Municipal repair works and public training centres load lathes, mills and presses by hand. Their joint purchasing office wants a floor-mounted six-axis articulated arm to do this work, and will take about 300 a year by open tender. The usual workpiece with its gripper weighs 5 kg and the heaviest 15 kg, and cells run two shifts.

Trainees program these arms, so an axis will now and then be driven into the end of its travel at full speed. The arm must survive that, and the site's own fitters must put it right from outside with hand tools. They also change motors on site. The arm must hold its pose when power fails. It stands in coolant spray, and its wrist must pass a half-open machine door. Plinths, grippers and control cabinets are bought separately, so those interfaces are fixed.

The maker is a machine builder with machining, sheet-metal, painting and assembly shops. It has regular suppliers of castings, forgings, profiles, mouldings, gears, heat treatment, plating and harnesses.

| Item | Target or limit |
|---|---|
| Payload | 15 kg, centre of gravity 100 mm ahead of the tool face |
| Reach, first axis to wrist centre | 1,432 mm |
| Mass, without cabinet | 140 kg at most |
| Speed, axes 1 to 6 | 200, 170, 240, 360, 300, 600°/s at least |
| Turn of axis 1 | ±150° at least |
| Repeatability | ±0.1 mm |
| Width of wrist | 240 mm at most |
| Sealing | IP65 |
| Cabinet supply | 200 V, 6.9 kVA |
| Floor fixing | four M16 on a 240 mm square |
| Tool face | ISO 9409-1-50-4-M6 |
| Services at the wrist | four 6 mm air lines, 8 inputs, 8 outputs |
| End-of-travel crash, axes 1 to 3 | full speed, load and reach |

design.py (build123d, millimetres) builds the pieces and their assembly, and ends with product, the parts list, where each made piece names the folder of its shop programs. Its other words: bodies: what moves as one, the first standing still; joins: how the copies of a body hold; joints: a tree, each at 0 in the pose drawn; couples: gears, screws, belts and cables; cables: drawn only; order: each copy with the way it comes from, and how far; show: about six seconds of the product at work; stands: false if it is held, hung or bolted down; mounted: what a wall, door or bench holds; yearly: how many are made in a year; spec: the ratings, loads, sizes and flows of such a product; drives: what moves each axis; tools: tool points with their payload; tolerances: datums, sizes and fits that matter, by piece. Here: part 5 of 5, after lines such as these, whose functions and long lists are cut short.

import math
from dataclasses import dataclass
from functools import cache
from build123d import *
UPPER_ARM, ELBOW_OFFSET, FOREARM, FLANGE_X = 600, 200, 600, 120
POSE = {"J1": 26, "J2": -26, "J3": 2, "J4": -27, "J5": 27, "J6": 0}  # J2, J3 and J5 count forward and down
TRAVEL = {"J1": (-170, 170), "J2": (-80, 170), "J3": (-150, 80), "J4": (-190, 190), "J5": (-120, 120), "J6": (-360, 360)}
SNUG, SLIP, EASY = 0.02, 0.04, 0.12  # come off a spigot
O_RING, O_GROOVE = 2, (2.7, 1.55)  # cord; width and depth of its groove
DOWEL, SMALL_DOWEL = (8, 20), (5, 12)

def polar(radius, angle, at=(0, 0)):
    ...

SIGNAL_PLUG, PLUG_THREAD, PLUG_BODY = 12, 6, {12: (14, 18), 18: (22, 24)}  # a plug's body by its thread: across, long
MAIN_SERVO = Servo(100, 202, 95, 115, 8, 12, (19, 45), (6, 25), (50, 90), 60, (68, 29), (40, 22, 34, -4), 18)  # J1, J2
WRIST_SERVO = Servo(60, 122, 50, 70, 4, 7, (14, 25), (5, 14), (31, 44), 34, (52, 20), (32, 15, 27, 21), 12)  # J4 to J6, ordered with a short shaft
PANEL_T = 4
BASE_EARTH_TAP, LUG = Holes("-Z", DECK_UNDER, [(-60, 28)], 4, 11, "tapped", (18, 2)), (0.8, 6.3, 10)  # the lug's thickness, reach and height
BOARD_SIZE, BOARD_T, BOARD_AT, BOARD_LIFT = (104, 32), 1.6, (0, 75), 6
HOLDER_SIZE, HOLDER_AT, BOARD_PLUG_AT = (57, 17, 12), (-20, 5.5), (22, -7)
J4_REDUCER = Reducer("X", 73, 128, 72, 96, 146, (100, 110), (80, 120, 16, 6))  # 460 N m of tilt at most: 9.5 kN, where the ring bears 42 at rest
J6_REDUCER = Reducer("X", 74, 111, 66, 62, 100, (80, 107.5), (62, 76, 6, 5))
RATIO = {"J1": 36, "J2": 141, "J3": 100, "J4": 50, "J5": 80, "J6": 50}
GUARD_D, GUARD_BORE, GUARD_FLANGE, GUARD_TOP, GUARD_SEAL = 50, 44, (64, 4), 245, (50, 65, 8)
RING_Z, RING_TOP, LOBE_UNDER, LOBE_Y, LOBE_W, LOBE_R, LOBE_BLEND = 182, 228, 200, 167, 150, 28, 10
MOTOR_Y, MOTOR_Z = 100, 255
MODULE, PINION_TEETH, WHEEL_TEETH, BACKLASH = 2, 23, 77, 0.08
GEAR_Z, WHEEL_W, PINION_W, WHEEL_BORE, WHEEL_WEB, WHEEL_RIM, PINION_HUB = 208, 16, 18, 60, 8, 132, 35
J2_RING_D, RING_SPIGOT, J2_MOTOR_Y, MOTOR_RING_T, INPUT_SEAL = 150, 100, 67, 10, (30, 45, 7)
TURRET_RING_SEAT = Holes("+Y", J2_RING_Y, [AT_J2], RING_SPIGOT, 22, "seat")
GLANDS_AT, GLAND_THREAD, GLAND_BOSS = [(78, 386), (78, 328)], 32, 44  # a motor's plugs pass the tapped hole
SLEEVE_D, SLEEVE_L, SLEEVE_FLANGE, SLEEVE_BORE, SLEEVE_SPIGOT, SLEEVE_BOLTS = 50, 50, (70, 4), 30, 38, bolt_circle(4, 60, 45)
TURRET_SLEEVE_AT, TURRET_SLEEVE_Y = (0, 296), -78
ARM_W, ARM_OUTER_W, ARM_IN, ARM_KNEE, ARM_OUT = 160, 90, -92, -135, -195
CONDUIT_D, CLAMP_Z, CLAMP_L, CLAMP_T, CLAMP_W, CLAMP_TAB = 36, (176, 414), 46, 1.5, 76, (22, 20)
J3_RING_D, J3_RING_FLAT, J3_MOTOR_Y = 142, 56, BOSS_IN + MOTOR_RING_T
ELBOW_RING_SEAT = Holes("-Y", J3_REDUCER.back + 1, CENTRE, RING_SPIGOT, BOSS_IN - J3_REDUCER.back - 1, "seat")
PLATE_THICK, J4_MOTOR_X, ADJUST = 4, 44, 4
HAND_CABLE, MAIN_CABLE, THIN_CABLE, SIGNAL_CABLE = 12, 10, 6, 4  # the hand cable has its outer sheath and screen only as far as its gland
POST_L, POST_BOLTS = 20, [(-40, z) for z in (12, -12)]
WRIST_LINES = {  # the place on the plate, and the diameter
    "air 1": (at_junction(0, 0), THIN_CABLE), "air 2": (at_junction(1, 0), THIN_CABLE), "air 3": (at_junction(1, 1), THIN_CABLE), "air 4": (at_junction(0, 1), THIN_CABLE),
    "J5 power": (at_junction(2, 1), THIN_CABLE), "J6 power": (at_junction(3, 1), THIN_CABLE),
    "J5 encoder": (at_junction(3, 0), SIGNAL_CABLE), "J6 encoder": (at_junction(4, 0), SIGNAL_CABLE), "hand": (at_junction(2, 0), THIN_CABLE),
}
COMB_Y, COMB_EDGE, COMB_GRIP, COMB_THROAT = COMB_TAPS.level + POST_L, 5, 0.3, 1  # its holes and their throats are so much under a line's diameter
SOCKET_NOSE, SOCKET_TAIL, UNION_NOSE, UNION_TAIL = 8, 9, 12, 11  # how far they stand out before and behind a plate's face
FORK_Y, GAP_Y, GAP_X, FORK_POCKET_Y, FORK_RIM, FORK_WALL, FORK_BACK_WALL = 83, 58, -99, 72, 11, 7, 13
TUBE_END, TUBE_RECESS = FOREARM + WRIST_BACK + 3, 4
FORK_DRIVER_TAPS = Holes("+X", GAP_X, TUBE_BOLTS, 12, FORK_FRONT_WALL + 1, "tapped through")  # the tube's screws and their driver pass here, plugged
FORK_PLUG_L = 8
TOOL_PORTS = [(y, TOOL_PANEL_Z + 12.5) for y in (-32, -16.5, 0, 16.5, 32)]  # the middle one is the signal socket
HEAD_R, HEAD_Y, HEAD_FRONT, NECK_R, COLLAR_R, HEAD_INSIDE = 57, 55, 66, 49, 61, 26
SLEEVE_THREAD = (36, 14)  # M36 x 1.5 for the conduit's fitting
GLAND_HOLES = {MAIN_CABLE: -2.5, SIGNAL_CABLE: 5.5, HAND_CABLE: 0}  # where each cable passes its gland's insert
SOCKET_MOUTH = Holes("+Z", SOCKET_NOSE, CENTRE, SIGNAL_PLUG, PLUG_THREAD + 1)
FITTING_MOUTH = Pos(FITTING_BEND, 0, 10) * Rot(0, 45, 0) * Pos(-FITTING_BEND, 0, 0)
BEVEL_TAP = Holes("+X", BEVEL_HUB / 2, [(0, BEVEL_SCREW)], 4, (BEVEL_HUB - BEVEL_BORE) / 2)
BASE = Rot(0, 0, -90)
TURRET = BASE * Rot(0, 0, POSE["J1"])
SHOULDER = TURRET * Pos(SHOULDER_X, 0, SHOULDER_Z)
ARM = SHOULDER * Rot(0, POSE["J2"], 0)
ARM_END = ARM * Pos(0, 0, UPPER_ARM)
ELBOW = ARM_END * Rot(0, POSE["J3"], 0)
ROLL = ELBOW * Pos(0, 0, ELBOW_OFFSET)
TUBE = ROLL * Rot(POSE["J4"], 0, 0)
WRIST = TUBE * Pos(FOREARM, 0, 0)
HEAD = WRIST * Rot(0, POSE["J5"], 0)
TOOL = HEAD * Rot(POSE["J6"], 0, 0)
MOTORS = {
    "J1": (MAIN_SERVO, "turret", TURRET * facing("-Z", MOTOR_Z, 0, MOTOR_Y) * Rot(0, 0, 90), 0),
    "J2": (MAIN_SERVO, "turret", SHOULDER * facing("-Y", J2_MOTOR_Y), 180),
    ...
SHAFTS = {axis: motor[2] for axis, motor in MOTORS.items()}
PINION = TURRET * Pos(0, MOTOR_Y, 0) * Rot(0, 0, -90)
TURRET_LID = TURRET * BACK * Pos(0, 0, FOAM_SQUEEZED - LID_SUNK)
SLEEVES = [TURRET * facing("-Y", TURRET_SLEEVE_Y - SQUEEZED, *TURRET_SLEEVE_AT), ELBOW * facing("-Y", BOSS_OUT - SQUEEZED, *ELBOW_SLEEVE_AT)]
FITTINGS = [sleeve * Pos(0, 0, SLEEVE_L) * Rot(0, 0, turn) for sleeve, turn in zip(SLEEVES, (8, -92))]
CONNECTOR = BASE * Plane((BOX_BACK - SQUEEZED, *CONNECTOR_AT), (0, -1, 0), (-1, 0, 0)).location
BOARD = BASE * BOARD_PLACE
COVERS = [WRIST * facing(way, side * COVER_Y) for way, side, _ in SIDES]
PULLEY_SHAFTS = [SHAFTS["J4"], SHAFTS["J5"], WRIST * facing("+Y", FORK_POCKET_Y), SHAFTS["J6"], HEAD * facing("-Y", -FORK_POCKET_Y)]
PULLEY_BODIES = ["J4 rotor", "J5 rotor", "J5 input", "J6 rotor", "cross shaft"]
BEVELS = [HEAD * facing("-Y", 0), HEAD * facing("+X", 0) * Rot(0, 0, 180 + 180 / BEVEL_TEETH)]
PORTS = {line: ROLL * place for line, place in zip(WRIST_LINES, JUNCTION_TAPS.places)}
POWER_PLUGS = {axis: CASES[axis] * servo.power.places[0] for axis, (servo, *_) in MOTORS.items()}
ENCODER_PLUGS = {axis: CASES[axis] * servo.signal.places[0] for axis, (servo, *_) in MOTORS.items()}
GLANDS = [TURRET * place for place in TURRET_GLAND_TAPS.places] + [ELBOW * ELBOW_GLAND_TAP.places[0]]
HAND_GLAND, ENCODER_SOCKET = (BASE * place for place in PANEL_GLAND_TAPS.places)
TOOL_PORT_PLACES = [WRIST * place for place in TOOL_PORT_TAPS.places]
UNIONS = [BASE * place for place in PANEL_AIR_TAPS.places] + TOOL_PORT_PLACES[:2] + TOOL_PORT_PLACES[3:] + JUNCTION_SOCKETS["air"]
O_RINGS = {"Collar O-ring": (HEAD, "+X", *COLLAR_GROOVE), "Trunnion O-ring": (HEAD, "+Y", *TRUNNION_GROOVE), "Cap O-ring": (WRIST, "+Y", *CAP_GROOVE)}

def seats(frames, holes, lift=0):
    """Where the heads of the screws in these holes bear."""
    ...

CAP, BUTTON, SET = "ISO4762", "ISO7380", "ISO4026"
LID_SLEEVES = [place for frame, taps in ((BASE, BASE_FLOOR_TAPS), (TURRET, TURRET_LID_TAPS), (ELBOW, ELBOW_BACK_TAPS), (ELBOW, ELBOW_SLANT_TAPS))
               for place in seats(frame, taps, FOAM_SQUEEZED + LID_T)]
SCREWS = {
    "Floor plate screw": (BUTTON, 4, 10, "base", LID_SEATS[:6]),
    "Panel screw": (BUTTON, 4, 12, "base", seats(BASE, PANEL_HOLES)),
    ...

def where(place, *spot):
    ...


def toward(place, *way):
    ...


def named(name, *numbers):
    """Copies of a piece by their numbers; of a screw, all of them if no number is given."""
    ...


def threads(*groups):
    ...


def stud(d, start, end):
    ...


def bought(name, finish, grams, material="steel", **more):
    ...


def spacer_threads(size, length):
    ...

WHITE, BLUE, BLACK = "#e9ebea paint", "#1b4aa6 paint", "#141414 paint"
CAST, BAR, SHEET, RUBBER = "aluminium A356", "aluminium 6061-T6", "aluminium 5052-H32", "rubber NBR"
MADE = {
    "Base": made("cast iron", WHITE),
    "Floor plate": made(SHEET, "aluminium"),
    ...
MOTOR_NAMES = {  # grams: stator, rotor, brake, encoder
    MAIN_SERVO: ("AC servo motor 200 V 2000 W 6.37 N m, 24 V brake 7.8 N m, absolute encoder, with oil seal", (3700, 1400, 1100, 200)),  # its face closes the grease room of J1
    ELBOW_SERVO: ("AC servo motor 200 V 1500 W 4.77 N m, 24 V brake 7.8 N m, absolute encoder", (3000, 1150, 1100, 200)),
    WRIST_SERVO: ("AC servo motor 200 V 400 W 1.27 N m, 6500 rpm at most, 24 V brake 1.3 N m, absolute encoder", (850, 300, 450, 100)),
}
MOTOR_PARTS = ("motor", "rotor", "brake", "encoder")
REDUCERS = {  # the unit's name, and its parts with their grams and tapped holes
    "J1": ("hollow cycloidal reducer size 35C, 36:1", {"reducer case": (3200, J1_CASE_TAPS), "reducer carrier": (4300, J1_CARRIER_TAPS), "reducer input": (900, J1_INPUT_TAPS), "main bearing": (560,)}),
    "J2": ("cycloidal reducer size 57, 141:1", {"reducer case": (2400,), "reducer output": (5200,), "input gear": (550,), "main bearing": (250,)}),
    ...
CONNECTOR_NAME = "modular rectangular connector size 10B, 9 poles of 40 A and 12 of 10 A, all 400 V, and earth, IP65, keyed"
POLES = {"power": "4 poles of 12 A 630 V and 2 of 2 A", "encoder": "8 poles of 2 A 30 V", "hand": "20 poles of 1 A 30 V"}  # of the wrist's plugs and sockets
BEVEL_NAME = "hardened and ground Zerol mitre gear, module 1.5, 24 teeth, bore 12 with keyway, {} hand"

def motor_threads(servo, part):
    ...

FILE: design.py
def motor_plug(thread, poles, grams):
    return bought(f"screened round plug, thread M{thread} x 1, {poles}, IP67, keyed", "black plastic", grams, "PA6", threads=stud(thread, 0, -PLUG_THREAD))


BOUGHT = {
    **{f"{axis} {part}": bought(MOTOR_NAMES[servo][0], "steel" if part == "rotor" else BLACK, grams, **motor_threads(servo, part))
       for axis, (servo, *_) in MOTORS.items() for part, grams in zip(MOTOR_PARTS, MOTOR_NAMES[servo][1])},
    **{f"{axis} {part}": bought(name, "chrome" if axis == "J6" else "steel", grams, **({"threads": threads(*taps)} if taps else {}))
       for axis, (name, parts) in REDUCERS.items() for part, (grams, *taps) in parts.items()},
    **{name: {"bought": f"{standard} M{size}x{length}", "finish": "stainless steel" if standard == BUTTON else "zinc steel" if size > 5 else "blackened steel"}
       for name, (standard, size, length, *_) in SCREWS.items()},
    "Robot connector": bought(CONNECTOR_NAME, "#8d9094 paint", 220, "aluminium"),
    "Connector hood": bought(CONNECTOR_NAME, BLUE, 260, "aluminium"),
    "Connector gasket": bought("flange gasket for a bulkhead housing of size 10B", "black rubber", 2, RUBBER),
    "Cell holder": bought("AA cell holder for boards", "black plastic", 5, "PA6"),
    "Lithium cell": bought("primary lithium cell ER14505, 3.6 V 2.4 Ah", "#7a3fa0 plastic", 18),
    "Board socket": bought("JST PH socket with plug, 12 poles, keyed", "white plastic", 2, "PA6"),
    "Board spacer": bought(f"hexagon spacer M3 x {BOARD_LIFT}", "brass", 1.2, "brass", threads=spacer_threads(3, BOARD_LIFT)),
    "Junction post": bought(f"hexagon spacer M4 x {POST_L}", "zinc steel", 6, threads=spacer_threads(4, POST_L)),
    "Cable gland": bought("split cable gland M32 x 1.5, IP66, slit insert for cables of 10 and 4", "#d0d2d4 plastic", 34, "PA6", threads=stud(GLAND_THREAD, 0, -8)),
    "Hand gland": bought("cable gland M25 x 1.5, IP68, insert for a cable of 12", "#d0d2d4 plastic", 22, "PA6", threads=stud(25, 0, -8)),
    "Encoder socket": bought("screened round panel socket, thread M25 x 1.5, 32 poles of 5 A 50 V, IP67, keyed", "nickel", 60, "brass", threads=stud(25, 0, -8)),
    **{f"Junction {kind} socket": bought(f"screened round panel socket, thread M12 x 1, {poles}, keyed", "nickel", 12, "brass", threads=stud(12, 0, -6) + threads(SOCKET_MOUTH))
       for kind, poles in POLES.items()},
    "Hand plug": motor_plug(SIGNAL_PLUG, POLES["hand"], 12),
    "Power plug": motor_plug(MAIN_SERVO.plug, "4 poles of 36 A 630 V and 2 of 5 A", 30),
    "Wrist power plug": motor_plug(WRIST_SERVO.plug, POLES["power"], 12),
    "Encoder plug": motor_plug(SIGNAL_PLUG, POLES["encoder"], 12),
    "Driver plug": bought("flush screw plug M12 x 1 with sealing coat", "#e9ebea plastic", 1, "PA6", threads=stud(FORK_DRIVER_TAPS.d, 0, -FORK_PLUG_L)),
    "Cover sleeve": bought("flanged compression sleeve for M3, 4.2 x 4.4", "stainless steel", 0.3, "stainless steel"),
    "Lid sleeve": bought("flanged compression sleeve for M4, 6 x 3.4", "stainless steel", 0.6, "stainless steel"),
    "Sealing washer": bought("bonded sealing washer for cap screws M8, 8.7 x 13 x 1, ring of high-tensile steel, 925 MPa", "zinc steel", 0.5),  # it bears the preload of class 12.9
    "Small sealing washer": bought("bonded sealing washer for cap screws M6, 6.7 x 11 x 1", "zinc steel", 0.4),
    "Lock sleeve": bought("plain spacer sleeve for M12, 13 x 18 x 23", "zinc steel", 22),
    **{name: {"bought": f"ORING {bore - 2 * O_RING}x{O_RING}"} for name, (*_, bore, _) in O_RINGS.items()},
    "Air union": bought("push-in bulkhead union for 6 mm tube, M12 x 1", "nickel", 12, "brass", threads=stud(12, 0, -7)),
    "Signal socket": bought("miniature round panel socket, thread M12 x 1, 20 poles, 1 A 30 V, keyed, with cap", "nickel", 20, "brass", threads=stud(12, 0, -6)),
    "Conduit fitting": bought("45 degree fitting for conduit NW29, M36 x 1.5, swivelling freely on a sealed stem", "black plastic", 70, "PA6", threads=stud(SLEEVE_THREAD[0], 0, -SLEEVE_THREAD[1])),
    "Earth lug": bought("crimp ring terminal M4, 90 degrees, 2.5 mm2", "brass", 1, "brass"),
    "Blind plug": bought("blanking plug M8", "black plastic", 1, "PA6", threads=stud(8, 0, -6)),
    "Conduit clip": bought("two-hole clip for conduit NW29", "black plastic", 6, "PA6"),
    "J1 seal": bought("radial shaft seal 190 x 220 x 12", "black rubber", 160, RUBBER),
    "Guard seal": bought("radial shaft seal 50 x 65 x 8", "black rubber", 16, RUBBER),
    "Input seal": bought("radial shaft seal 30 x 45 x 7", "black rubber", 9, RUBBER),
    "Shaft seal": bought("radial shaft seal 18 x 28 x 7, FKM", "black rubber", 4, "rubber FKM"),
    "Cheek seal": bought("radial shaft seal 55 x 63 x 5, coated spring", "black rubber", 7, RUBBER),
    "J4 belt": bought("toothed belt HTD 335-5M-9", "black rubber", 12, "rubber CR"),
    "J5 belt": bought("toothed belt HTD 575-5M-9", "black rubber", 21, "rubber CR"),
    "J6 belt": bought("toothed belt HTD 440-5M-9", "black rubber", 16, "rubber CR"),
    **{f"{hand.title()}-hand bevel gear": bought(BEVEL_NAME.format(hand), "blackened steel", 70, threads=threads(BEVEL_TAP)) for hand in ("right", "left")},
    "Bevel key": bought("parallel key DIN 6885 A 4 x 4 x 12", "steel", 1.5),
    "Shim": bought("shim ring DIN 988 12 x 18 x 0.5, or as the mesh needs", "steel", 0.6),
    "Cheek bearing outer": bought("ball bearing 6808-2RS, 40 x 52 x 7", "steel", 20),
    "Cheek bearing inner": bought("ball bearing 6808-2RS, 40 x 52 x 7", "steel", 13),
    "Shaft bearing outer": bought("ball bearing 6902-2RZ C3, 15 x 28 x 7", "steel", 11),
    "Shaft bearing inner": bought("ball bearing 6902-2RZ C3, 15 x 28 x 7", "steel", 6),
    "Key": bought("parallel key DIN 6885 A 5 x 5 x 14", "steel", 3),
    **{name: {"bought": "ISO2338 {}x{}".format(*size)} for name, size in (("Dowel", DOWEL), ("Small dowel", SMALL_DOWEL))},
    **{name: {"bought": f"ISO7089 M{size}"} for name, size in (("Washer", 4), ("Fork washer", 5), ("Stop washer", 12))},
}


def firsts(*names):
    return [name if name[-1].isdigit() else f"{name}-1" for name in names]


def plugs_of(axis):
    """A motor's power plug and encoder plug."""
    number = int(axis[1])
    return [f"Power plug-{number}" if number <= 3 else f"Wrist power plug-{number - 3}", f"Encoder plug-{number}"]


def motor_body(axis):
    return firsts(f"{axis} motor", f"{axis} brake", f"{axis} encoder") + plugs_of(axis)


def whole_motor(axis):
    return firsts(*(f"{axis} {part}" for part in MOTOR_PARTS))


def whole_reducer(axis):
    """All but its input gear, which goes on the motor."""
    return [copy for part in REDUCERS[axis][1] if part != "input gear" for copy in named(f"{axis} {part}", *((1, 2) if part in ("main bearing", "input bearing") else ()))]


JUNCTION_PARTS = named("Junction power socket", 1, 2) + named("Junction encoder socket", 1, 2) + firsts("Junction hand socket") + named("Air union", *range(9, 13))
JUNCTION_LEADS = named("Wrist power plug", 4, 5) + named("Encoder plug", 7, 8) + firsts("Hand plug")
BODIES = {
    "base": firsts("Base", "J1 reducer carrier"),
    "turret": firsts("Turret", "Lock sleeve", "Gear case", "J1 reducer case", "Shoulder stop", "Blind plug-3", "Guard seal", "Turret lid", "Lid gasket", "J2 reducer case", "Shoulder motor ring", "Input seal", "Conduit sleeve", "Sleeve gasket", "Conduit fitting")
    + named("J1 main bearing", 1, 2) + named("J2 main bearing", 1, 2) + named("Dowel", 1, 2, 8) + named("Lid sleeve", *range(7, 13)) + named("Cable gland", 1, 2) + motor_body("J1") + motor_body("J2"),
    "upper arm": firsts("Upper arm", "Shoulder plate", "J2 reducer output", "J3 reducer output", "Nut ring") + named("Dowel", *range(3, 8)) + named("Sealing washer", *range(1, 21))
    + [copy for name in ("Stop washer", "Slot cover", "End cap", "Conduit clamp", "Blind plug", "Conduit clip") for copy in named(name, 1, 2)],
    "elbow": firsts("Elbow", "Lock sleeve-2", "Elbow lid", "Elbow gasket", "J3 reducer case", "Elbow motor ring", "Input seal-2", "Conduit sleeve-2", "Sleeve gasket-2", "Conduit fitting-2", "Cable gland-3", "J4 reducer case", "J4 crossed roller bearing",
                    "Roll motor plate", "Junction plate", "Cable comb", "J4 belt", "Cone")
    + named("J3 main bearing", 1, 2) + named("Junction post", 1, 2, 3, 4) + JUNCTION_PARTS + JUNCTION_LEADS + named("Stop buffer", 1, 2) + named("Lid sleeve", *range(13, 23))
    + named("Washer", 1, 2, 3, 4) + motor_body("J3") + motor_body("J4"),
    "forearm": firsts("Fork", "Forearm tube", "Forearm hub", "Cable liner", "J4 flexspline", "Tool panel", "Tool gasket", "Signal socket", "J5 belt", "J6 belt", "J5 reducer case", "J5 crossed roller bearing",
                      "J5 input bearing-2", "Bearing cap", "Cheek bearing outer", "Cheek seal", "Cap O-ring", "Harness grommet") + [copy for name in ("Wrist cover", "Cover gasket", "Wrist motor plate") for copy in named(name, 1, 2)]
    + named("Small dowel", 1, 2, 3) + named("Driver plug", *range(1, 9)) + named("Fork washer", *range(1, 9)) + named("Cover sleeve", *range(1, 19))
    + named("Air union", 5, 6, 7, 8) + named("Washer", *range(5, 13)) + motor_body("J5") + motor_body("J6"),
    "head": firsts("Head", "J5 flexspline", "J5 input bearing", "Small dowel-4", "Trunnion", "Shaft seal", "Cheek bearing inner", "Nose collar", "J6 reducer case", "J6 crossed roller bearing",
                   "Collar O-ring", "Trunnion O-ring")
    + named("Shaft bearing outer", 1, 2),
    "flange": firsts("Tool flange", "J6 flexspline", "Small dowel-5"),
    "J1 input": firsts("J1 reducer input", "Centre gear"),
    "J1 rotor": firsts("J1 rotor", "Pinion"),
    "J2 rotor": firsts("J2 rotor", "J2 input gear", "Small sealing washer"),
    "J3 rotor": firsts("J3 rotor", "J3 input gear", "Small sealing washer-2"),
    "J4 input": firsts("J4 wave generator", "Hollow pulley"),
    "J4 rotor": firsts("J4 rotor"),
    "J5 input": firsts("J5 wave generator"),
    "J5 rotor": firsts("J5 rotor"),
    "J6 input": firsts("J6 wave generator", "Left-hand bevel gear", "Bevel key-2", "Shim-2"),
    "cross shaft": firsts("Cross shaft", "Bearing spacer", "Key", "Right-hand bevel gear", "Bevel key", "Shim") + named("Shaft bearing inner", 1, 2),
    "J6 rotor": firsts("J6 rotor"),
}
for number, body in enumerate(PULLEY_BODIES, 1):
    BODIES[body] += named("Pulley", number) + named("Pulley flange", number)
for name, (*_, body, places) in SCREWS.items():
    for copy, owner in zip(named(name), body if isinstance(body, list) else len(places) * [body]):
        BODIES[owner].append(copy)

X, Y, Z = (1, 0, 0), (0, 1, 0), (0, 0, 1)
LEFT, RIGHT, UP, DOWN, AHEAD, BEHIND = Y, (0, -1, 0), Z, (0, 0, -1), X, (-1, 0, 0)


def hinge(name, on, moves, place, axis, level=0):
    joint = {"name": name, "type": "hinge", "on": on, "moves": moves, "at": where(place, *(level * a for a in axis)), "axis": toward(place, *axis)}
    return joint | ({"range": [end - POSE[name] for end in TRAVEL[name]]} if name in TRAVEL else {})


JOINTS = [
    hinge("J1", "base", "turret", BASE, Z, RING_Z),
    hinge("J2", "turret", "upper arm", SHOULDER, Y),
    hinge("J3", "upper arm", "elbow", ARM_END, Y),
    hinge("J4", "elbow", "forearm", ROLL, X, J4_REDUCER.face),
    hinge("J5", "forearm", "head", WRIST, Y),
    hinge("J6", "head", "flange", HEAD, X, J6_REDUCER.face),
    hinge("J1 input", "turret", "J1 input", TURRET, Z, GEAR_Z),  # it runs and is located in the carrier, and is counted from the turret
    hinge("J1 rotor", "turret", "J1 rotor", PINION, Z, MOTOR_Z),
    hinge("J2 rotor", "turret", "J2 rotor", SHOULDER, Y, J2_MOTOR_Y),
    hinge("J3 rotor", "elbow", "J3 rotor", ELBOW, Y, J3_MOTOR_Y),
    hinge("J4 input", "elbow", "J4 input", ROLL, X, J4_REDUCER.back),
    hinge("J4 rotor", "elbow", "J4 rotor", SHAFTS["J4"], Z),
    hinge("J5 input", "forearm", "J5 input", WRIST, Y, FORK_POCKET_Y),
    hinge("J5 rotor", "forearm", "J5 rotor", SHAFTS["J5"], Z),
    hinge("J6 input", "head", "J6 input", HEAD, X, J6_REDUCER.back),
    hinge("cross shaft", "head", "cross shaft", HEAD, RIGHT, HEAD_Y),
    hinge("J6 rotor", "forearm", "J6 rotor", SHAFTS["J6"], Z),
]


def geared(follows, axis, sense, *between):
    return {"follows": follows, "drive": axis, "ratio": sense * RATIO[axis], "between": firsts(*between), "unit": True}


COUPLES = [
    geared("J1 input", "J1", 1, "J1 reducer input", "J1 reducer carrier"),
    {"follows": "J1 rotor", "drive": "J1 input", "ratio": -WHEEL_TEETH / PINION_TEETH, "between": firsts("Pinion", "Centre gear")},
    geared("J2 rotor", "J2", 1, "J2 input gear", "J2 reducer output"),
    geared("J3 rotor", "J3", -1, "J3 input gear", "J3 reducer output"),
    geared("J4 input", "J4", -1, "J4 wave generator", "J4 flexspline"),
    {"follows": "J4 rotor", "drive": "J4 input", "between": firsts("Pulley-1", "Hollow pulley"), "belt": "J4 belt-1"},
    geared("J5 input", "J5", -1, "J5 wave generator", "J5 flexspline"),
    {"follows": "J5 rotor", "drive": "J5 input", "between": named("Pulley", 2, 3), "belt": "J5 belt-1"},
    geared("J6 input", "J6", -1, "J6 wave generator", "J6 flexspline"),
    {"follows": "cross shaft", "drive": "J6 input", "ratio": -1, "between": firsts("Right-hand bevel gear", "Left-hand bevel gear")},
    {"follows": "J6 rotor", "drive": "cross shaft", "between": named("Pulley", 4, 5), "belt": "J6 belt-1"},  # it also turns one for one with J5
]
RATINGS = {"J1": (380, 950, 223), "J2": (570, 1250, 191), "J3": (245, 610, 270), "J4": (51, 127, 412), "J5": (44, 96, 336), "J6": (33, 73, 720)}
DRIVES = [{"joint": axis, "by": firsts(f"{axis} motor", f"{axis} rotor"), "rated": rated, "peak": peak, "speed": speed, "brake": True, **({"with": "J5"} if axis == "J6" else {})}
          for axis, (rated, peak, speed) in RATINGS.items()]


# ---------------------------------------------------------------- order of assembly
def put(copies, frame=None, way=None, travel=40):
    step = {"put": firsts(copies) if isinstance(copies, str) and copies[0] != "@" else [copies] if isinstance(copies, str) else copies}
    return step | ({"from": toward(frame, *way), "travel": travel} if frame is not None else {})


def fasten(name, *numbers):
    """Screws that go in along one direction."""
    *_, length, _, places = SCREWS[name]
    return put(named(name, *numbers), places[numbers[0] - 1 if numbers else 0], Z, length + 2)


def group(name, *steps):
    return {"group": name, "steps": list(steps)}


def span(first, last):
    return range(first, last + 1)


def pulley_steps(number):
    shaft = PULLEY_SHAFTS[number - 1]
    return [put(named("Pulley", number), shaft, Z, 25), put(named("Pulley flange", number), shaft, Z, 10), fasten("Pulley screw, thread lock", number)]


def plug_steps(axis):
    return [put([plug], places[axis], Z, 10) for plug, places in zip(plugs_of(axis), (POWER_PLUGS, ENCODER_PLUGS))]


def wrist_motor(axis, plate, screws_from, pulley):
    return group(f"{axis} drive", put(plate), put(whole_motor(axis), SHAFTS[axis], DOWN, 30), fasten("Wrist motor screw", *span(screws_from, screws_from + 3)),
                 *pulley_steps(pulley), *plug_steps(axis))


def into_fork(axis, side):
    """A wrist drive passes the window a little high, for the sake of its terminal box."""
    return {"put": [f"@{axis} drive"], "path": [toward(WRIST, 0, 12 * side, 0), toward(WRIST, 0, 0, 7), toward(WRIST, 0, 130 * side, 0)]}


def bevel_steps(number, gear):
    place = BEVELS[number - 1]
    return [put(named("Shim", number), place, DOWN, 20), put(named("Bevel key", number), place, X, 10), put(gear, place, DOWN, 20), fasten("Bevel set screw, thread lock", number)]


def belt(axis):
    return {"put": [f"{axis} belt-1"], "in_place": "wound"}  # an endless belt, slipped over the pulleys and tensioned in the motor plate's slots


def main_drive(axis, number):
    """The input gear is drawn tight on the motor's shaft, and the two go in together."""
    shaft = SHAFTS[axis]
    return group(f"{axis} drive", put(whole_motor(axis)), put(f"{axis} input gear", shaft, Z, 50), put(named("Small sealing washer", number), shaft, Z, 90), fasten("Draw bolt, thread lock", number))


def lid_steps(screw, first, *numbers):
    """Sleeves and screws that go in along one direction; first is the sleeve of the lid's first screw."""
    return [put(named("Lid sleeve", *(first + k - 1 for k in numbers)), LID_SLEEVES[first + numbers[0] - 2], Z, 10), fasten(screw, *numbers)]


def sleeve_steps(number):
    place = SLEEVES[number - 1]
    return [put(named("Sleeve gasket", number), place, Z, 10), put(named("Conduit sleeve", number), place, Z, 10),
            fasten("Sleeve screw, thread lock", *span(4 * number - 3, 4 * number)), put(named("Conduit fitting", number), place, Z, 20)]


def cover_steps(number):
    place, nine = COVERS[number - 1], span(9 * number - 8, 9 * number)
    return [put(named("Cover gasket", number), place, Z, 30), put(named("Wrist cover", number), place, Z, 30), put(named("Cover sleeve", *nine), place, Z, 25), fasten("Cover screw", *nine)]


# The machined flanges of gear case, J1 motor, motor rings, reducers, hub and tube are bedded in liquid gasket, and the J4 motor's plate in heat paste.
# Both harnesses are made and tested with their plugs on. The main one is built on the base panel and drawn up from there, one plug after the other, the large
# ones first and the air tubes last; the split glands then close round it. The wrist's is drawn through the liner likewise. None of this is a step here
PORT = "Port plug, thread lock"
ORDER = [
    put("Base"), put("J1 seal", BASE, UP), put("Guard tube", BASE, UP, 80), put("Guard gasket", BASE, UP, 140), fasten(PORT, 1),
    group("J1 pinion", put(whole_motor("J1")), put("Pinion", TURRET, DOWN, 50), fasten("Pinion set screw, thread lock")),
    group("turret housing", put("Turret"), put("Guard seal", TURRET, DOWN, 20), put("Blind plug-3", TURRET, UP, 10), fasten(PORT, 2),
          put("Lock sleeve", TURRET, LEFT, 40), fasten("Lock screw", 1)),
    group("J1", put(whole_reducer("J1")), put("Dowel-8", TURRET, UP, 20), put("Gear case", TURRET, UP, 60), fasten("J1 case screw, thread lock"),
          put("Centre gear", TURRET, UP), fasten("Centre gear screw, thread lock"),
          put(named("Dowel", 1, 2), TURRET, UP, 20), put("@turret housing", TURRET, UP), fasten("Turret screw"), fasten("Lobe screw")),
    put("Stop finger", BASE, UP, 70), fasten("Finger screw, thread lock"), put("@J1", BASE, UP, 140), fasten("J1 carrier screw"), put("Earth lug", BASE, DOWN, 20), fasten("Earth screw, thread lock"),
    put("Floor gasket", BASE, DOWN, 20), put("Floor plate", BASE, DOWN, 20), *lid_steps("Floor plate screw", 1, *span(1, 6)),
    put(named("Cable gland", 1, 2), TURRET, LEFT, 12), fasten("Grease plug, thread lock", 1),
    put("@J1 pinion", TURRET, UP, 300), fasten("J1 motor screw"), *plug_steps("J1"),
    group("J2 gear", put(whole_reducer("J2")), put("Dowel-3", ARM, RIGHT, 15)), put("@J2 gear", TURRET, RIGHT, 150), fasten("J2 case screw"),
    *sleeve_steps(1), put("Shoulder stop", TURRET, RIGHT, 10), fasten("Shoulder stop screw"),
    group("upper arm", put("Upper arm"), put("Nut ring", ARM, UP, 140), fasten("Nut ring screw"), put(named("Slot cover", 1, 2), ARM, UP, 800),
          put("End cap-1", ARM, DOWN, 10), fasten("End cap screw", *span(1, 4)), put("End cap-2", ARM, UP, 10), fasten("End cap screw", *span(5, 8)),
          put(named("Blind plug", 1, 2), ARM, AHEAD, 10), put(named("Stop washer", 1, 2) + named("Dowel", 4, 5), ARM, LEFT, 15), fasten("Stop screw, thread lock"),
          put("Shoulder plate", ARM, LEFT), fasten("Arm screw")),
    put("@upper arm", ARM, RIGHT), put(named("Sealing washer", *span(1, 12)), ARM, LEFT, 100), fasten("J2 output screw"),
    group("J2 ring", put("Shoulder motor ring"), put("Input seal", TURRET, LEFT, 15), fasten(PORT, 3)),
    put("@J2 ring", TURRET, LEFT, 20), fasten("J2 ring screw"), main_drive("J2", 1), put("@J2 drive", TURRET, LEFT, 150), fasten("J2 motor screw"), *plug_steps("J2"),
    group("J4 gear", put(whole_reducer("J4")), put("Hollow pulley", ROLL, BEHIND, 15), fasten("Hollow pulley screw, thread lock"),
          put(named("Junction post", 1, 2), ROLL, BEHIND, 10)),
    wrist_motor("J4", "Roll motor plate", 1, 1),
    group("junction", put("Junction plate"), put(JUNCTION_PARTS, ROLL, RIGHT, 15), put(named("Junction post", 3, 4), ROLL, LEFT, 10), put("Cable comb", ROLL, LEFT, 10),
          fasten("Junction screw", 3, 4), put(JUNCTION_LEADS, ROLL, RIGHT, 10)),
    group("elbow", put("Elbow"), put(whole_reducer("J3"), ELBOW, RIGHT, 70), fasten("J3 case screw"), put(named("Dowel", 6, 7) + named("Stop buffer", 1, 2), ELBOW, RIGHT, 15),
          fasten("Buffer screw, thread lock"), put("Lock sleeve-2", ELBOW, LEFT, 40), fasten("Lock screw", 2),
          put("@J4 gear", ROLL, AHEAD, 70), fasten("J4 case screw"), put("@J4 drive", ROLL, BEHIND, 180), belt("J4"), put(named("Washer", 1, 2, 3, 4), ROLL, BEHIND, 10), fasten("Roll plate screw"),
          put("@junction", ROLL, BEHIND, 150), fasten("Junction screw", 1, 2), put("Cable gland-3", ELBOW, LEFT, 12), *sleeve_steps(2)),
    put("@elbow", ARM, LEFT, 30), put(named("Sealing washer", *span(13, 20)), ARM, LEFT, 20), fasten("J3 output screw"),
    group("J3 ring", put("Elbow motor ring"), put("Input seal-2", ELBOW, LEFT, 15), fasten(PORT, 4, 5)),
    put("@J3 ring", ELBOW, LEFT, 120), fasten("J3 ring screw"), main_drive("J3", 2), put("@J3 drive", ELBOW, LEFT, 160), fasten("J3 motor screw"), *plug_steps("J3"),
    put("Cable liner", ROLL, AHEAD, 90),
    group("hub", put("Forearm hub"), put("Small dowel", TUBE, BEHIND, 15)),
    group("tube", put("Forearm tube"), put("Small dowel-2", TUBE, BEHIND, 10), put("Small dowel-3", TUBE, AHEAD, 10), put("@hub", TUBE, BEHIND, 10), fasten("Hub screw")),
    put("@tube", ROLL, AHEAD, 10), fasten("J4 output screw"), put("Cone", ROLL, AHEAD, 220), *[fasten("Cone screw, thread lock", k) for k in (1, 2, 3)],
    put("Harness grommet", WRIST, AHEAD, 10), put("Fork", WRIST, AHEAD, 10), put(named("Fork washer", *span(1, 8)), WRIST, AHEAD, 220),
    put(named("Fork screw"), WRIST, AHEAD, 220), put(named("Driver plug", *span(1, 8)), WRIST, AHEAD, 20),
    *[fasten("Tie screw, thread lock", k) for k in (1, 2)],
    group("head", put("Head"), put("Small dowel-4", HEAD, LEFT, 30)),
    put("@head", HEAD, AHEAD, 160), put(whole_reducer("J5"), WRIST, LEFT, 60), fasten("J5 case screw, thread lock"), fasten("J5 output screw"),
    group("flange", put("Tool flange"), put("Small dowel-5", HEAD, AHEAD, 20)),
    group("nose", put(whole_reducer("J6")), put("Nose collar", HEAD, BEHIND, 70), fasten("J6 case screw"), put("Collar O-ring", HEAD, BEHIND, 60), *bevel_steps(2, "Left-hand bevel gear"),
          put("@flange", HEAD, AHEAD, 10), fasten("Flange screw")),
    put("@nose", HEAD, AHEAD, 70), fasten("Collar screw"),
    group("cross shaft", put("Cross shaft"), put(firsts("Shaft bearing outer-2", "Shaft bearing inner-2"), HEAD, RIGHT, 65), put("Bearing spacer", HEAD, RIGHT, 55)),
    group("trunnion", put("Trunnion"), put("Trunnion O-ring", HEAD, LEFT, 25), put("@cross shaft", HEAD, LEFT, 70), put(firsts("Shaft bearing outer-1", "Shaft bearing inner-1"), HEAD, RIGHT, 30),
          put(firsts("Cheek bearing outer", "Cheek bearing inner"), HEAD, RIGHT, 35), put("Key", HEAD, AHEAD, 10), put("Shaft seal", HEAD, LEFT, 30), *bevel_steps(1, "Right-hand bevel gear")),
    put("@trunnion", HEAD, RIGHT, 80), fasten("Trunnion screw"), fasten("Grease plug, thread lock", 2), fasten(PORT, 6),
    group("cap", put("Bearing cap"), put("Cheek seal", WRIST, LEFT, 10), put("Cap O-ring", WRIST, LEFT, 10)),
    put("@cap", WRIST, RIGHT), fasten("Bearing cap screw, thread lock"), *pulley_steps(3), *pulley_steps(5),
    wrist_motor("J5", "Wrist motor plate-1", 5, 2), into_fork("J5", 1), belt("J5"), put(named("Washer", *span(5, 8)), WRIST, LEFT, 15), fasten("Motor plate screw", *span(1, 4)),
    wrist_motor("J6", "Wrist motor plate-2", 9, 4), into_fork("J6", -1), belt("J6"), put(named("Washer", *span(9, 12)), WRIST, RIGHT, 15), fasten("Motor plate screw", *span(5, 8)),
    group("tool panel", put("Tool panel"), put(named("Air union", *span(5, 8)) + firsts("Signal socket"), WRIST, AHEAD, 15)),
    put("Tool gasket", WRIST, UP, 10), put("@tool panel", WRIST, UP, 10), fasten("Tool panel screw, thread lock"),
    group("board", put("Battery board"), put(firsts("Cell holder", "Board socket"), BOARD, UP, 10), put("Lithium cell", BOARD, UP, 20)),
    group("base panel", put("Base panel"), put("Connector gasket", BASE, BEHIND, 10), put(firsts("Robot connector", "Connector hood"), BASE, BEHIND, 15), fasten("Connector screw, thread lock"),
          put(named("Air union", *span(1, 4)) + firsts("Hand gland", "Encoder socket"), BASE, BEHIND, 15),
          put(named("Board spacer", 1, 2, 3), BASE, AHEAD, 10), put("@board", BASE, AHEAD, 10), fasten("Board screw")),
    put("Panel gasket", BASE, BEHIND, 10), put("@base panel", BASE, BEHIND, 40), fasten("Panel screw"),
    put(named("Conduit clamp", 1, 2), ARM, RIGHT), fasten("Clamp screw, thread lock"), put(named("Conduit clip", 1, 2), ARM, RIGHT), fasten("Clip screw"),
    put("Lid gasket", TURRET_LID, UP, 10), put("Turret lid", TURRET_LID, UP, 10), *lid_steps("Turret lid screw", 7, *span(1, 6)),
    put("Elbow gasket", ELBOW, BEHIND, 20), put("Elbow lid", ELBOW, BEHIND, 20), *lid_steps("Elbow lid screw", 13, *span(1, 6)), *lid_steps("Elbow lid screw", 13, *span(7, 10)),
    *cover_steps(1), *cover_steps(2),
]
JOINS = [
    ["J1 seal-1", "Base-1", "press"], ["Guard seal-1", "Turret-1", "press"], ["Input seal-1", "Shoulder motor ring-1", "press"], ["Input seal-2", "Elbow motor ring-1", "press"],
    ["Shaft seal-1", "Trunnion-1", "press"], ["Cheek seal-1", "Bearing cap-1", "press"],
    *[[f"Dowel-{k}", f"{piece}-1", "press"] for k, piece in enumerate(2 * ["Gear case"] + ["J2 reducer output"] + 2 * ["Upper arm"] + 2 * ["J3 reducer output"] + ["J1 reducer case"], 1)],
    *[[f"Small dowel-{k}", f"{piece}-1", "press"] for k, piece in enumerate(("Forearm hub", "Forearm tube", "Forearm tube", "Head", "Tool flange"), 1)],
    ["Cell holder-1", "Battery board-1", "solder"], ["Board socket-1", "Battery board-1", "solder"], ["Lithium cell-1", "Cell holder-1", "snap"],
    ["Cheek bearing inner-1", "Trunnion-1", "press"], *[[ring, "Cross shaft-1", "press"] for ring in named("Shaft bearing inner", 1, 2)],
    ["Bevel key-1", "Cross shaft-1", "press"], ["Bevel key-2", "J6 wave generator-1", "press"],
    ["Key-1", "Cross shaft-1", "press"],
]

# ---------------------------------------------------------------- cables
# The cabinet (190 to 240 V, 6.9 kVA) holds the fuses, the amplifiers and the two-channel stop circuit, which cuts the motor rail and the brake rail.
# Rails:
#   motor rail   200 V three-phase from one amplifier an axis, through the robot connector: J1 and J2 11 A (34 A peak) and J3 8 A (25 A peak) on its
#                nine poles of 40 A, J4 to J6 2.4 A (7.5 A peak) on nine of 10 A
#   brake rail   24 V, 3.5 A, from one brake output an axis, on 7 poles of the encoder socket; without it the springs set the brakes
#   encoder rail 5 V, 0.9 A, with a serial line to each amplifier, on 24 poles of that socket; behind it the battery board gives 3.6 V, 0.2 mA, through
#                its fuse while the cabinet is off
#   hand rail    24 V, 1 A, with 8 inputs and 8 outputs, from the gland on the base panel to the signal socket on the fork
# Each motor has a screened power cable for windings, earth and brake (windings 1.5 mm2 for J1 to J3, 0.5 mm2 for J4 to J6) and a screened encoder cable
# of three twisted pairs, each with a keyed plug. All that goes on to the wrist unplugs at the junction in the elbow: J5 and J6 each use 6 poles
# of 6 for power, earth and brake and 6 of 8 for the encoder with its battery pair, and the hand 18 of 20. The screens pass by the shells.
# The base has an earth wire and screw of its own; turret, elbow and fork are earthed by their motors. Four air tubes run from the base panel to the tool panel.
# The harness is rated for torsion, 360 degrees a metre. It lies in a loop in the base, so that 0.55 m of it share the twist of J1; between comb and grommet
# a loop in the elbow and a coil in the tube give 0.6 m or more to that of J4. The conduit is a highly flexible one of polyurethane, and its fittings swivel.


def stop(body, place, spot, way):
    """A point that a cable passes, and its direction there."""
    return [body, where(place, *spot), toward(place, *Vector(way).normalized())]


def bend(body, place, corner, before, after, radius):
    """The two ends of a bend at a corner."""
    before, after = Vector(before).normalized(), Vector(after).normalized()
    reach = radius * math.tan(math.radians(before.get_angle(after) / 2))
    return [stop(body, place, Vector(corner) - before * reach, before), stop(body, place, Vector(corner) + after * reach, after)]


def strand(line, start, radius, angle):
    """One cable of a bundle: it keeps its place beside the bundle's middle line, on the side that start gives."""
    way = Vector(line[0][2])
    side, out = Vector(start).rotate(Axis((0, 0, 0), way), angle) * radius, []
    for body, spot, heading in line:
        turn = way.get_angle(Vector(heading))
        if turn > 0.01:
            side = side.rotate(Axis((0, 0, 0), way.cross(Vector(heading))), turn)
        way = Vector(heading)
        out.append([body, list(Vector(spot) + side), heading])
    return out


def cable(d, *parts, finish="black rubber"):
    return {"d": d, "finish": finish, "through": [spot for part in parts for spot in part]}


def into_plug(axis, d):
    """The end of a motor's power cable, or of its encoder cable."""
    (servo, body, *_), signal = MOTORS[axis], d == SIGNAL_CABLE
    return [stop(body, (ENCODER_PLUGS if signal else POWER_PLUGS)[axis], (0, 0, PLUG_BODY[SIGNAL_PLUG if signal else servo.plug][1]), DOWN)]


def through_gland(body, gland, d):
    return [stop(body, gland, (GLAND_HOLES[d], 0, z), Z) for z in (-9, 32)]


def through_fitting(body, fitting):
    return [stop(body, fitting, (0, 0, -SLEEVE_L - 3), Z), stop(body, fitting, (0, 0, 10), Z), stop(body, fitting * FITTING_MOUTH, (0, 0, 0), Z)]


def backward(line):
    return [[body, spot, [-v for v in way]] for body, spot, way in line[::-1]]

CONDUIT_Y = ARM_OUT - CONDUIT_D / 2 - 0.2
CONDUIT = [stop("turret", FITTINGS[0] * FITTING_MOUTH, (0, 0, 5), Z), stop("turret", FITTINGS[0] * FITTING_MOUTH, (0, 0, 27), Z),
           stop("upper arm", ARM, (-54, -262, -18), (0.8, 0, 0.6)), stop("upper arm", ARM, (0, CONDUIT_Y, CLAMP_Z[0] - 44), Z),
           stop("upper arm", ARM, (0, CONDUIT_Y, CLAMP_Z[1] + 44), Z), stop("upper arm", ARM, (-8, -222, 670), (0.1, -0.05, 1)),
           stop("elbow", FITTINGS[1] * FITTING_MOUTH, (0, 0, 27), DOWN), stop("elbow", FITTINGS[1] * FITTING_MOUTH, (0, 0, 5), DOWN)]
LOOP_Z, LOOP_R = 46, 38
RISER = [stop("base", BASE, (-84, 42, LOOP_Z), (1, 0.5, 0)), stop("base", BASE, (0, 2 * LOOP_R, LOOP_Z), X), *[stop("base", BASE, (*polar(LOOP_R, a, (LOOP_R, LOOP_R)), LOOP_Z), (*polar(1, a - 90), 0)) for a in (90, 0, -90)],
         stop("base", BASE, (0, 0, LOOP_Z + LOOP_R), Z), stop("turret", TURRET, (0, 0, GUARD_TOP + 1), Z)]
UP_THE_ARM = (bend("turret", TURRET, (0, 0, TURRET_SLEEVE_AT[1]), Z, RIGHT, 42)[1:] + through_fitting("turret", FITTINGS[0]) + CONDUIT[1:-1]
              + backward(through_fitting("elbow", FITTINGS[1])))
# The wrist's lines pass the liner as a round bundle, and open into a loose coil in the tube: their radius in each, and their turns
J4_LAY, LOOP_X, LOOP_BEND, LOOP_Y = {THIN_CABLE: (7.4, 28, 1.75), SIGNAL_CABLE: (2.1, 22, 2.25)}, -66, 30, 34
# How each size of cable lies in the harness: the angle of the first and from one to the next, and the radius in the riser and in the conduit
LAY = {MAIN_CABLE: (0, 120, 6, 0), THIN_CABLE: (0, 45, 14.5, 8.2), SIGNAL_CABLE: (22.5, 45, 14.5, 12.5)}


def harness(d, k, *beyond):
    """Cable k of its size, from the base into the turret and along what lies beyond."""
    first, step, *radii = LAY[d]
    line = RISER + [spot for part in beyond for spot in part]
    riser, conduit = (strand(line, toward(BASE, *Z), radius, first + k * step) for radius in radii)
    return riser[:len(RISER)] + conduit[len(RISER):]


def from_panel(d, k):
    """The start of a motor's power cable behind the robot connector, or of its encoder cable behind the socket."""
    if d == SIGNAL_CABLE:
        return [stop("base", ENCODER_SOCKET, (*polar(7, 60 * k), -8), DOWN), stop("base", BASE, (-133, *polar(5, -60 * k, (-61, 104))), (1, 0.3, -1.5))]
    return [stop("base", CONNECTOR, (-7 + 14 * (k % 2), -16 + 16 * (k // 2), -PANEL_T - 4), DOWN)]


def to_main_motor(axis, d, inside, outside):
    """A cable of J1, J2 or J3, with the points that it passes before and behind its gland."""
    k, (_, body, *_) = int(axis[1]) - 1, MOTORS[axis]
    frame, aside = (TURRET, ELBOW)[body == "elbow"], Vector(BESIDE if d == SIGNAL_CABLE else (0, 0, 0))
    inside, outside = ([stop(body, frame, Vector(spot) + aside, way) for spot, way in stops] for stops in (inside, outside))
    return cable(d, from_panel(d, k), harness(d, k, *[UP_THE_ARM] * (body == "elbow")), inside, through_gland(body, GLANDS[k], d), outside, into_plug(axis, d))


def through_j4(d, angle):
    """From the loop in the elbow to the grommet, where the line lies at this angle."""
    (close, wide, turns), start, end = J4_LAY[d], J4_REDUCER.face + 4, TUBE_END - TUBE_RECESS

    def coil(share):
        left = 1 - share + math.sin(2 * math.pi * share) / (2 * math.pi)
        return Vector(start + (end - start) * share, *polar(close + (wide - close) * math.sin(math.pi * share) ** 2, angle - 360 * turns * left))

    _, y, z = coil(0)
    return bend("elbow", ROLL, (LOOP_X + y, y, z), RIGHT, X, LOOP_BEND - y) + [stop("forearm", TUBE, coil(k / 20), coil(k / 20 + 0.001) - coil(k / 20 - 0.001)) for k in range(21)]


def to_the_wrist(line, k, angle, start, *end, **more):
    """Two cables: from the base to the junction, and from there through the comb and the liner. k and angle give its places in the two harnesses."""
    ((x, z), d), port = WRIST_LINES[line], PORTS[line]
    nose, tail = (UNION_NOSE, UNION_TAIL) if "air" in line else (SOCKET_NOSE + PLUG_BODY[SIGNAL_PLUG][1], SOCKET_TAIL)
    bundle = through_j4(d, angle)
    comb, gathered = Vector(x, COMB_Y + PLATE_THICK, z), (ROLL.inverse() * Pos(bundle[0][1])).position
    crown = (comb + gathered) / 2 + Vector(0, min((gathered - comb).length / 2, LOOP_Y), 0)
    loop = [stop("elbow", port, (0, 0, -tail), DOWN), stop("elbow", ROLL, comb, Y), stop("elbow", ROLL, crown, gathered - comb)]
    return [cable(d, start, harness(d, k, UP_THE_ARM), [stop("elbow", port, (0, 0, nose), DOWN)], **more), cable(d, loop, bundle, *end, **more)]


def in_fork(*stops):
    return [stop("forearm", WRIST, spot, way) for spot, way in stops]


def tool_port(place, depth):
    return [stop("forearm", place, (0, 0, -depth), Z)]


BESIDE = (6, 0, 6)  # an encoder cable from its power cable
J1_INSIDE = [((14, -14, 330), (0.4, -0.3, 1)), ((58, -14, 378), (0.8, 0.5, 0.4))]
J2_INSIDE = [((12, -8, 296), (0.6, -0.4, 0.8)), ((56, -12, 324), (1, 0.4, 0.2))]
J3_INSIDE = [((22, -54, 184), DOWN), ((16, -22, 154), (-0.2, 1, 0))]
J1_OUTSIDE = [((64, 136, 398), (-0.6, 0.7, 0.3)), ((11, 161, 432), (-1, 0, 0.4))]
J2_OUTSIDE = [((106, 134, 312), (0.6, 0.8, -0.3)), ((140, 206, 292), (0.6, 0.8, 0))]
J3_OUTSIDE = [((-22, 152, 126), (-0.55, 0.3, -0.8)), ((-62, 156, 14), DOWN)]
# The earth wire lies in a loop over the harness, so that the base panel comes out for a change of the cell with the earth still on.
EARTH_Z = 82
EARTH_LOOP = [((-63, 14), (1, -4)), ((-43, -66), (1, -4)), ((-52, -81), (-4, -1)), ((-67, -72), (-1, 4)), ((-92, 28), (-1, 4)), ((-110, 42), (-1, 0))]
CABLES = [
    cable(CONDUIT_D, CONDUIT, finish="black plastic"),
    to_main_motor("J1", MAIN_CABLE, J1_INSIDE, J1_OUTSIDE + [((-38, 132, 432), (-0.7, -0.7, -0.3))]),
    to_main_motor("J1", SIGNAL_CABLE, J1_INSIDE, J1_OUTSIDE + [((-66, 144, 440), (-1, -0.6, 0))]),
    to_main_motor("J2", MAIN_CABLE, J2_INSIDE, J2_OUTSIDE + [((182, 236, 318), (0.8, -0.2, 0.6))]),
    to_main_motor("J2", SIGNAL_CABLE, J2_INSIDE, J2_OUTSIDE + [((172, 246, 304), (0.8, 0.3, 0.3))]),
    to_main_motor("J3", MAIN_CABLE, J3_INSIDE, J3_OUTSIDE + [((-34, 140, -52), (0.7, -0.3, -0.6))]),
    to_main_motor("J3", SIGNAL_CABLE, J3_INSIDE, J3_OUTSIDE + [((-44, 154, -72), (0.6, 0, -0.8))]),
    *[cable(d, from_panel(d, 3), harness(d, k, UP_THE_ARM), [stop("elbow", ELBOW, *spot) for spot in stops], into_plug("J4", d))
      for d, k, *stops in ((THIN_CABLE, 7, ((-13, -50, 188), (-1, -0.3, -0.2)), ((-82, -25, 154), (0.1, 0.8, -0.4))),
                           (SIGNAL_CABLE, 3, ((-14, -50, 190), (-1, 0.2, -0.4)), ((-81, 2, 169), (-0.3, 0.2, -1))))],
    *to_the_wrist("J5 power", 4, 244, from_panel(THIN_CABLE, 4), in_fork(((-276, -25, 0), (0, -1, 0.2)), ((-250, -56, -25), (0.7, 0.1, -0.5))), into_plug("J5", THIN_CABLE)),
    *to_the_wrist("J5 encoder", 4, 180, from_panel(SIGNAL_CABLE, 4), in_fork(((-268, -26, -28), (0.2, -1, -0.5)), ((-242, -57, -44), X)), into_plug("J5", SIGNAL_CABLE)),
    *to_the_wrist("J6 power", 3, 296, from_panel(THIN_CABLE, 5), in_fork(((-256, 14, -27), (1, 0.5, -0.7)), ((-217, 41, -38), (1, 0.5, -0.2)), ((-180, 59, -42), X)), into_plug("J6", THIN_CABLE)),
    *to_the_wrist("J6 encoder", 5, 0, from_panel(SIGNAL_CABLE, 5), in_fork(((-268, 16, -22), (1, 0.5, -1)), ((-228, 44, -46), (1, 0.4, 0)), ((-180, 54, -41), (1, -0.4, 0.2))), into_plug("J6", SIGNAL_CABLE)),
    cable(HAND_CABLE, through_gland("base", HAND_GLAND, HAND_CABLE)),
    *to_the_wrist("hand", 0, 90, backward(through_gland("base", HAND_GLAND, HAND_CABLE)[:1]), in_fork(((-258, 0, 33), (0.2, 0, 1))), tool_port(TOOL_PORT_PLACES[2], 9)),
    *[tube_run for number, (k, angle, (y, _)) in enumerate(zip((2, 1, 6, 5), (193, 141, 39, 347), TOOL_PORTS[:2] + TOOL_PORTS[3:]))
      for tube_run in to_the_wrist(f"air {number + 1}", k, angle, [stop("base", UNIONS[number], (0, 0, z), DOWN) for z in (-6, -14)], in_fork(((-258, 0.6 * y, 33), (0.2, y / 50, 1))),
                                   tool_port(UNIONS[4 + number], 11), finish="black plastic")],
    cable(3, [stop("base", seats(BASE, BASE_EARTH_TAP)[0], (-LUG[1], 0, LUG[2]), Z)], [stop("base", BASE, (*spot, EARTH_Z), (*way, 0)) for spot, way in EARTH_LOOP],
          backward([stop("base", CONNECTOR, (0, 26, -PANEL_T - 4), DOWN)]), finish="green plastic"),
    cable(3, [stop("base", BOARD, (*BOARD_PLUG_AT, BOARD_T + 8), Z), stop("base", BASE, (-128, -22, 84), RIGHT), stop("base", BASE, (-139, -54, 100), (-0.1, -0.3, 1))],
          backward([stop("base", ENCODER_SOCKET, (0, 0, -8), DOWN)])),
]


def bored(seat):
    return {"at": list((seat.places[0] * Pos(0, 0, -seat.depth / 2)).position), "d": seat.d, "size": "H7"}


CLOSE_FITS = {  # what centres the motors of J2 and J3 on their reducers
    "Turret": bored(TURRET_RING_SEAT),
    "Elbow": bored(ELBOW_RING_SEAT),
    **dict.fromkeys(("Shoulder motor ring", "Elbow motor ring"), {"at": [(RING_SPIGOT - SNUG) / 2, 0, -MOTOR_RING_T - 1], "size": "h6"}),
}

product = {
    "name": "Six-axis industrial robot arm",
    "yearly": 300,
    "pieces": {**{name: {"folder": name.lower().replace(" ", "_"), **piece} for name, piece in MADE.items()}, **BOUGHT},
    "bodies": BODIES,
    "joins": JOINS,
    "joints": JOINTS,
    "couples": COUPLES,
    "drives": DRIVES,
    "tools": [{"on": "Tool flange-1", "at": where(TOOL, FLANGE_X, 0, 0), "payload_kg": 15}],
    "cables": CABLES,
    "order": ORDER,
    "tolerances": {name: {"features": [fit]} for name, fit in CLOSE_FITS.items()},
    "show": [
        {"move": {"J1": -60, "J2": 50, "J3": 5, "J4": 27, "J5": 32, "J6": 0}, "seconds": 1.3},
        {"move": {"J2": 68, "J3": 12, "J5": 7, "J6": 90}, "seconds": 0.7},
        {"move": {"J1": 10, "J2": 25, "J3": -20, "J4": 120, "J5": -80, "J6": -120}, "seconds": 1.3},
        {"move": {"J1": 115, "J2": 62, "J3": 10, "J4": 27, "J5": 15, "J6": -280}, "seconds": 1.4},
        {"move": dict.fromkeys(POSE, 0), "seconds": 1.5},
    ],
    "stands": False,
    "mounted": ["Base-1"],
    "spec": {"grams": 127000, "volts": 200, "watts": 6900, "ip": 65, "mates": [["Tool flange-1", "PCD 50"], ["Base-1", "holes 240"]]},  # watts: the cabinet's 6.9 kVA
}
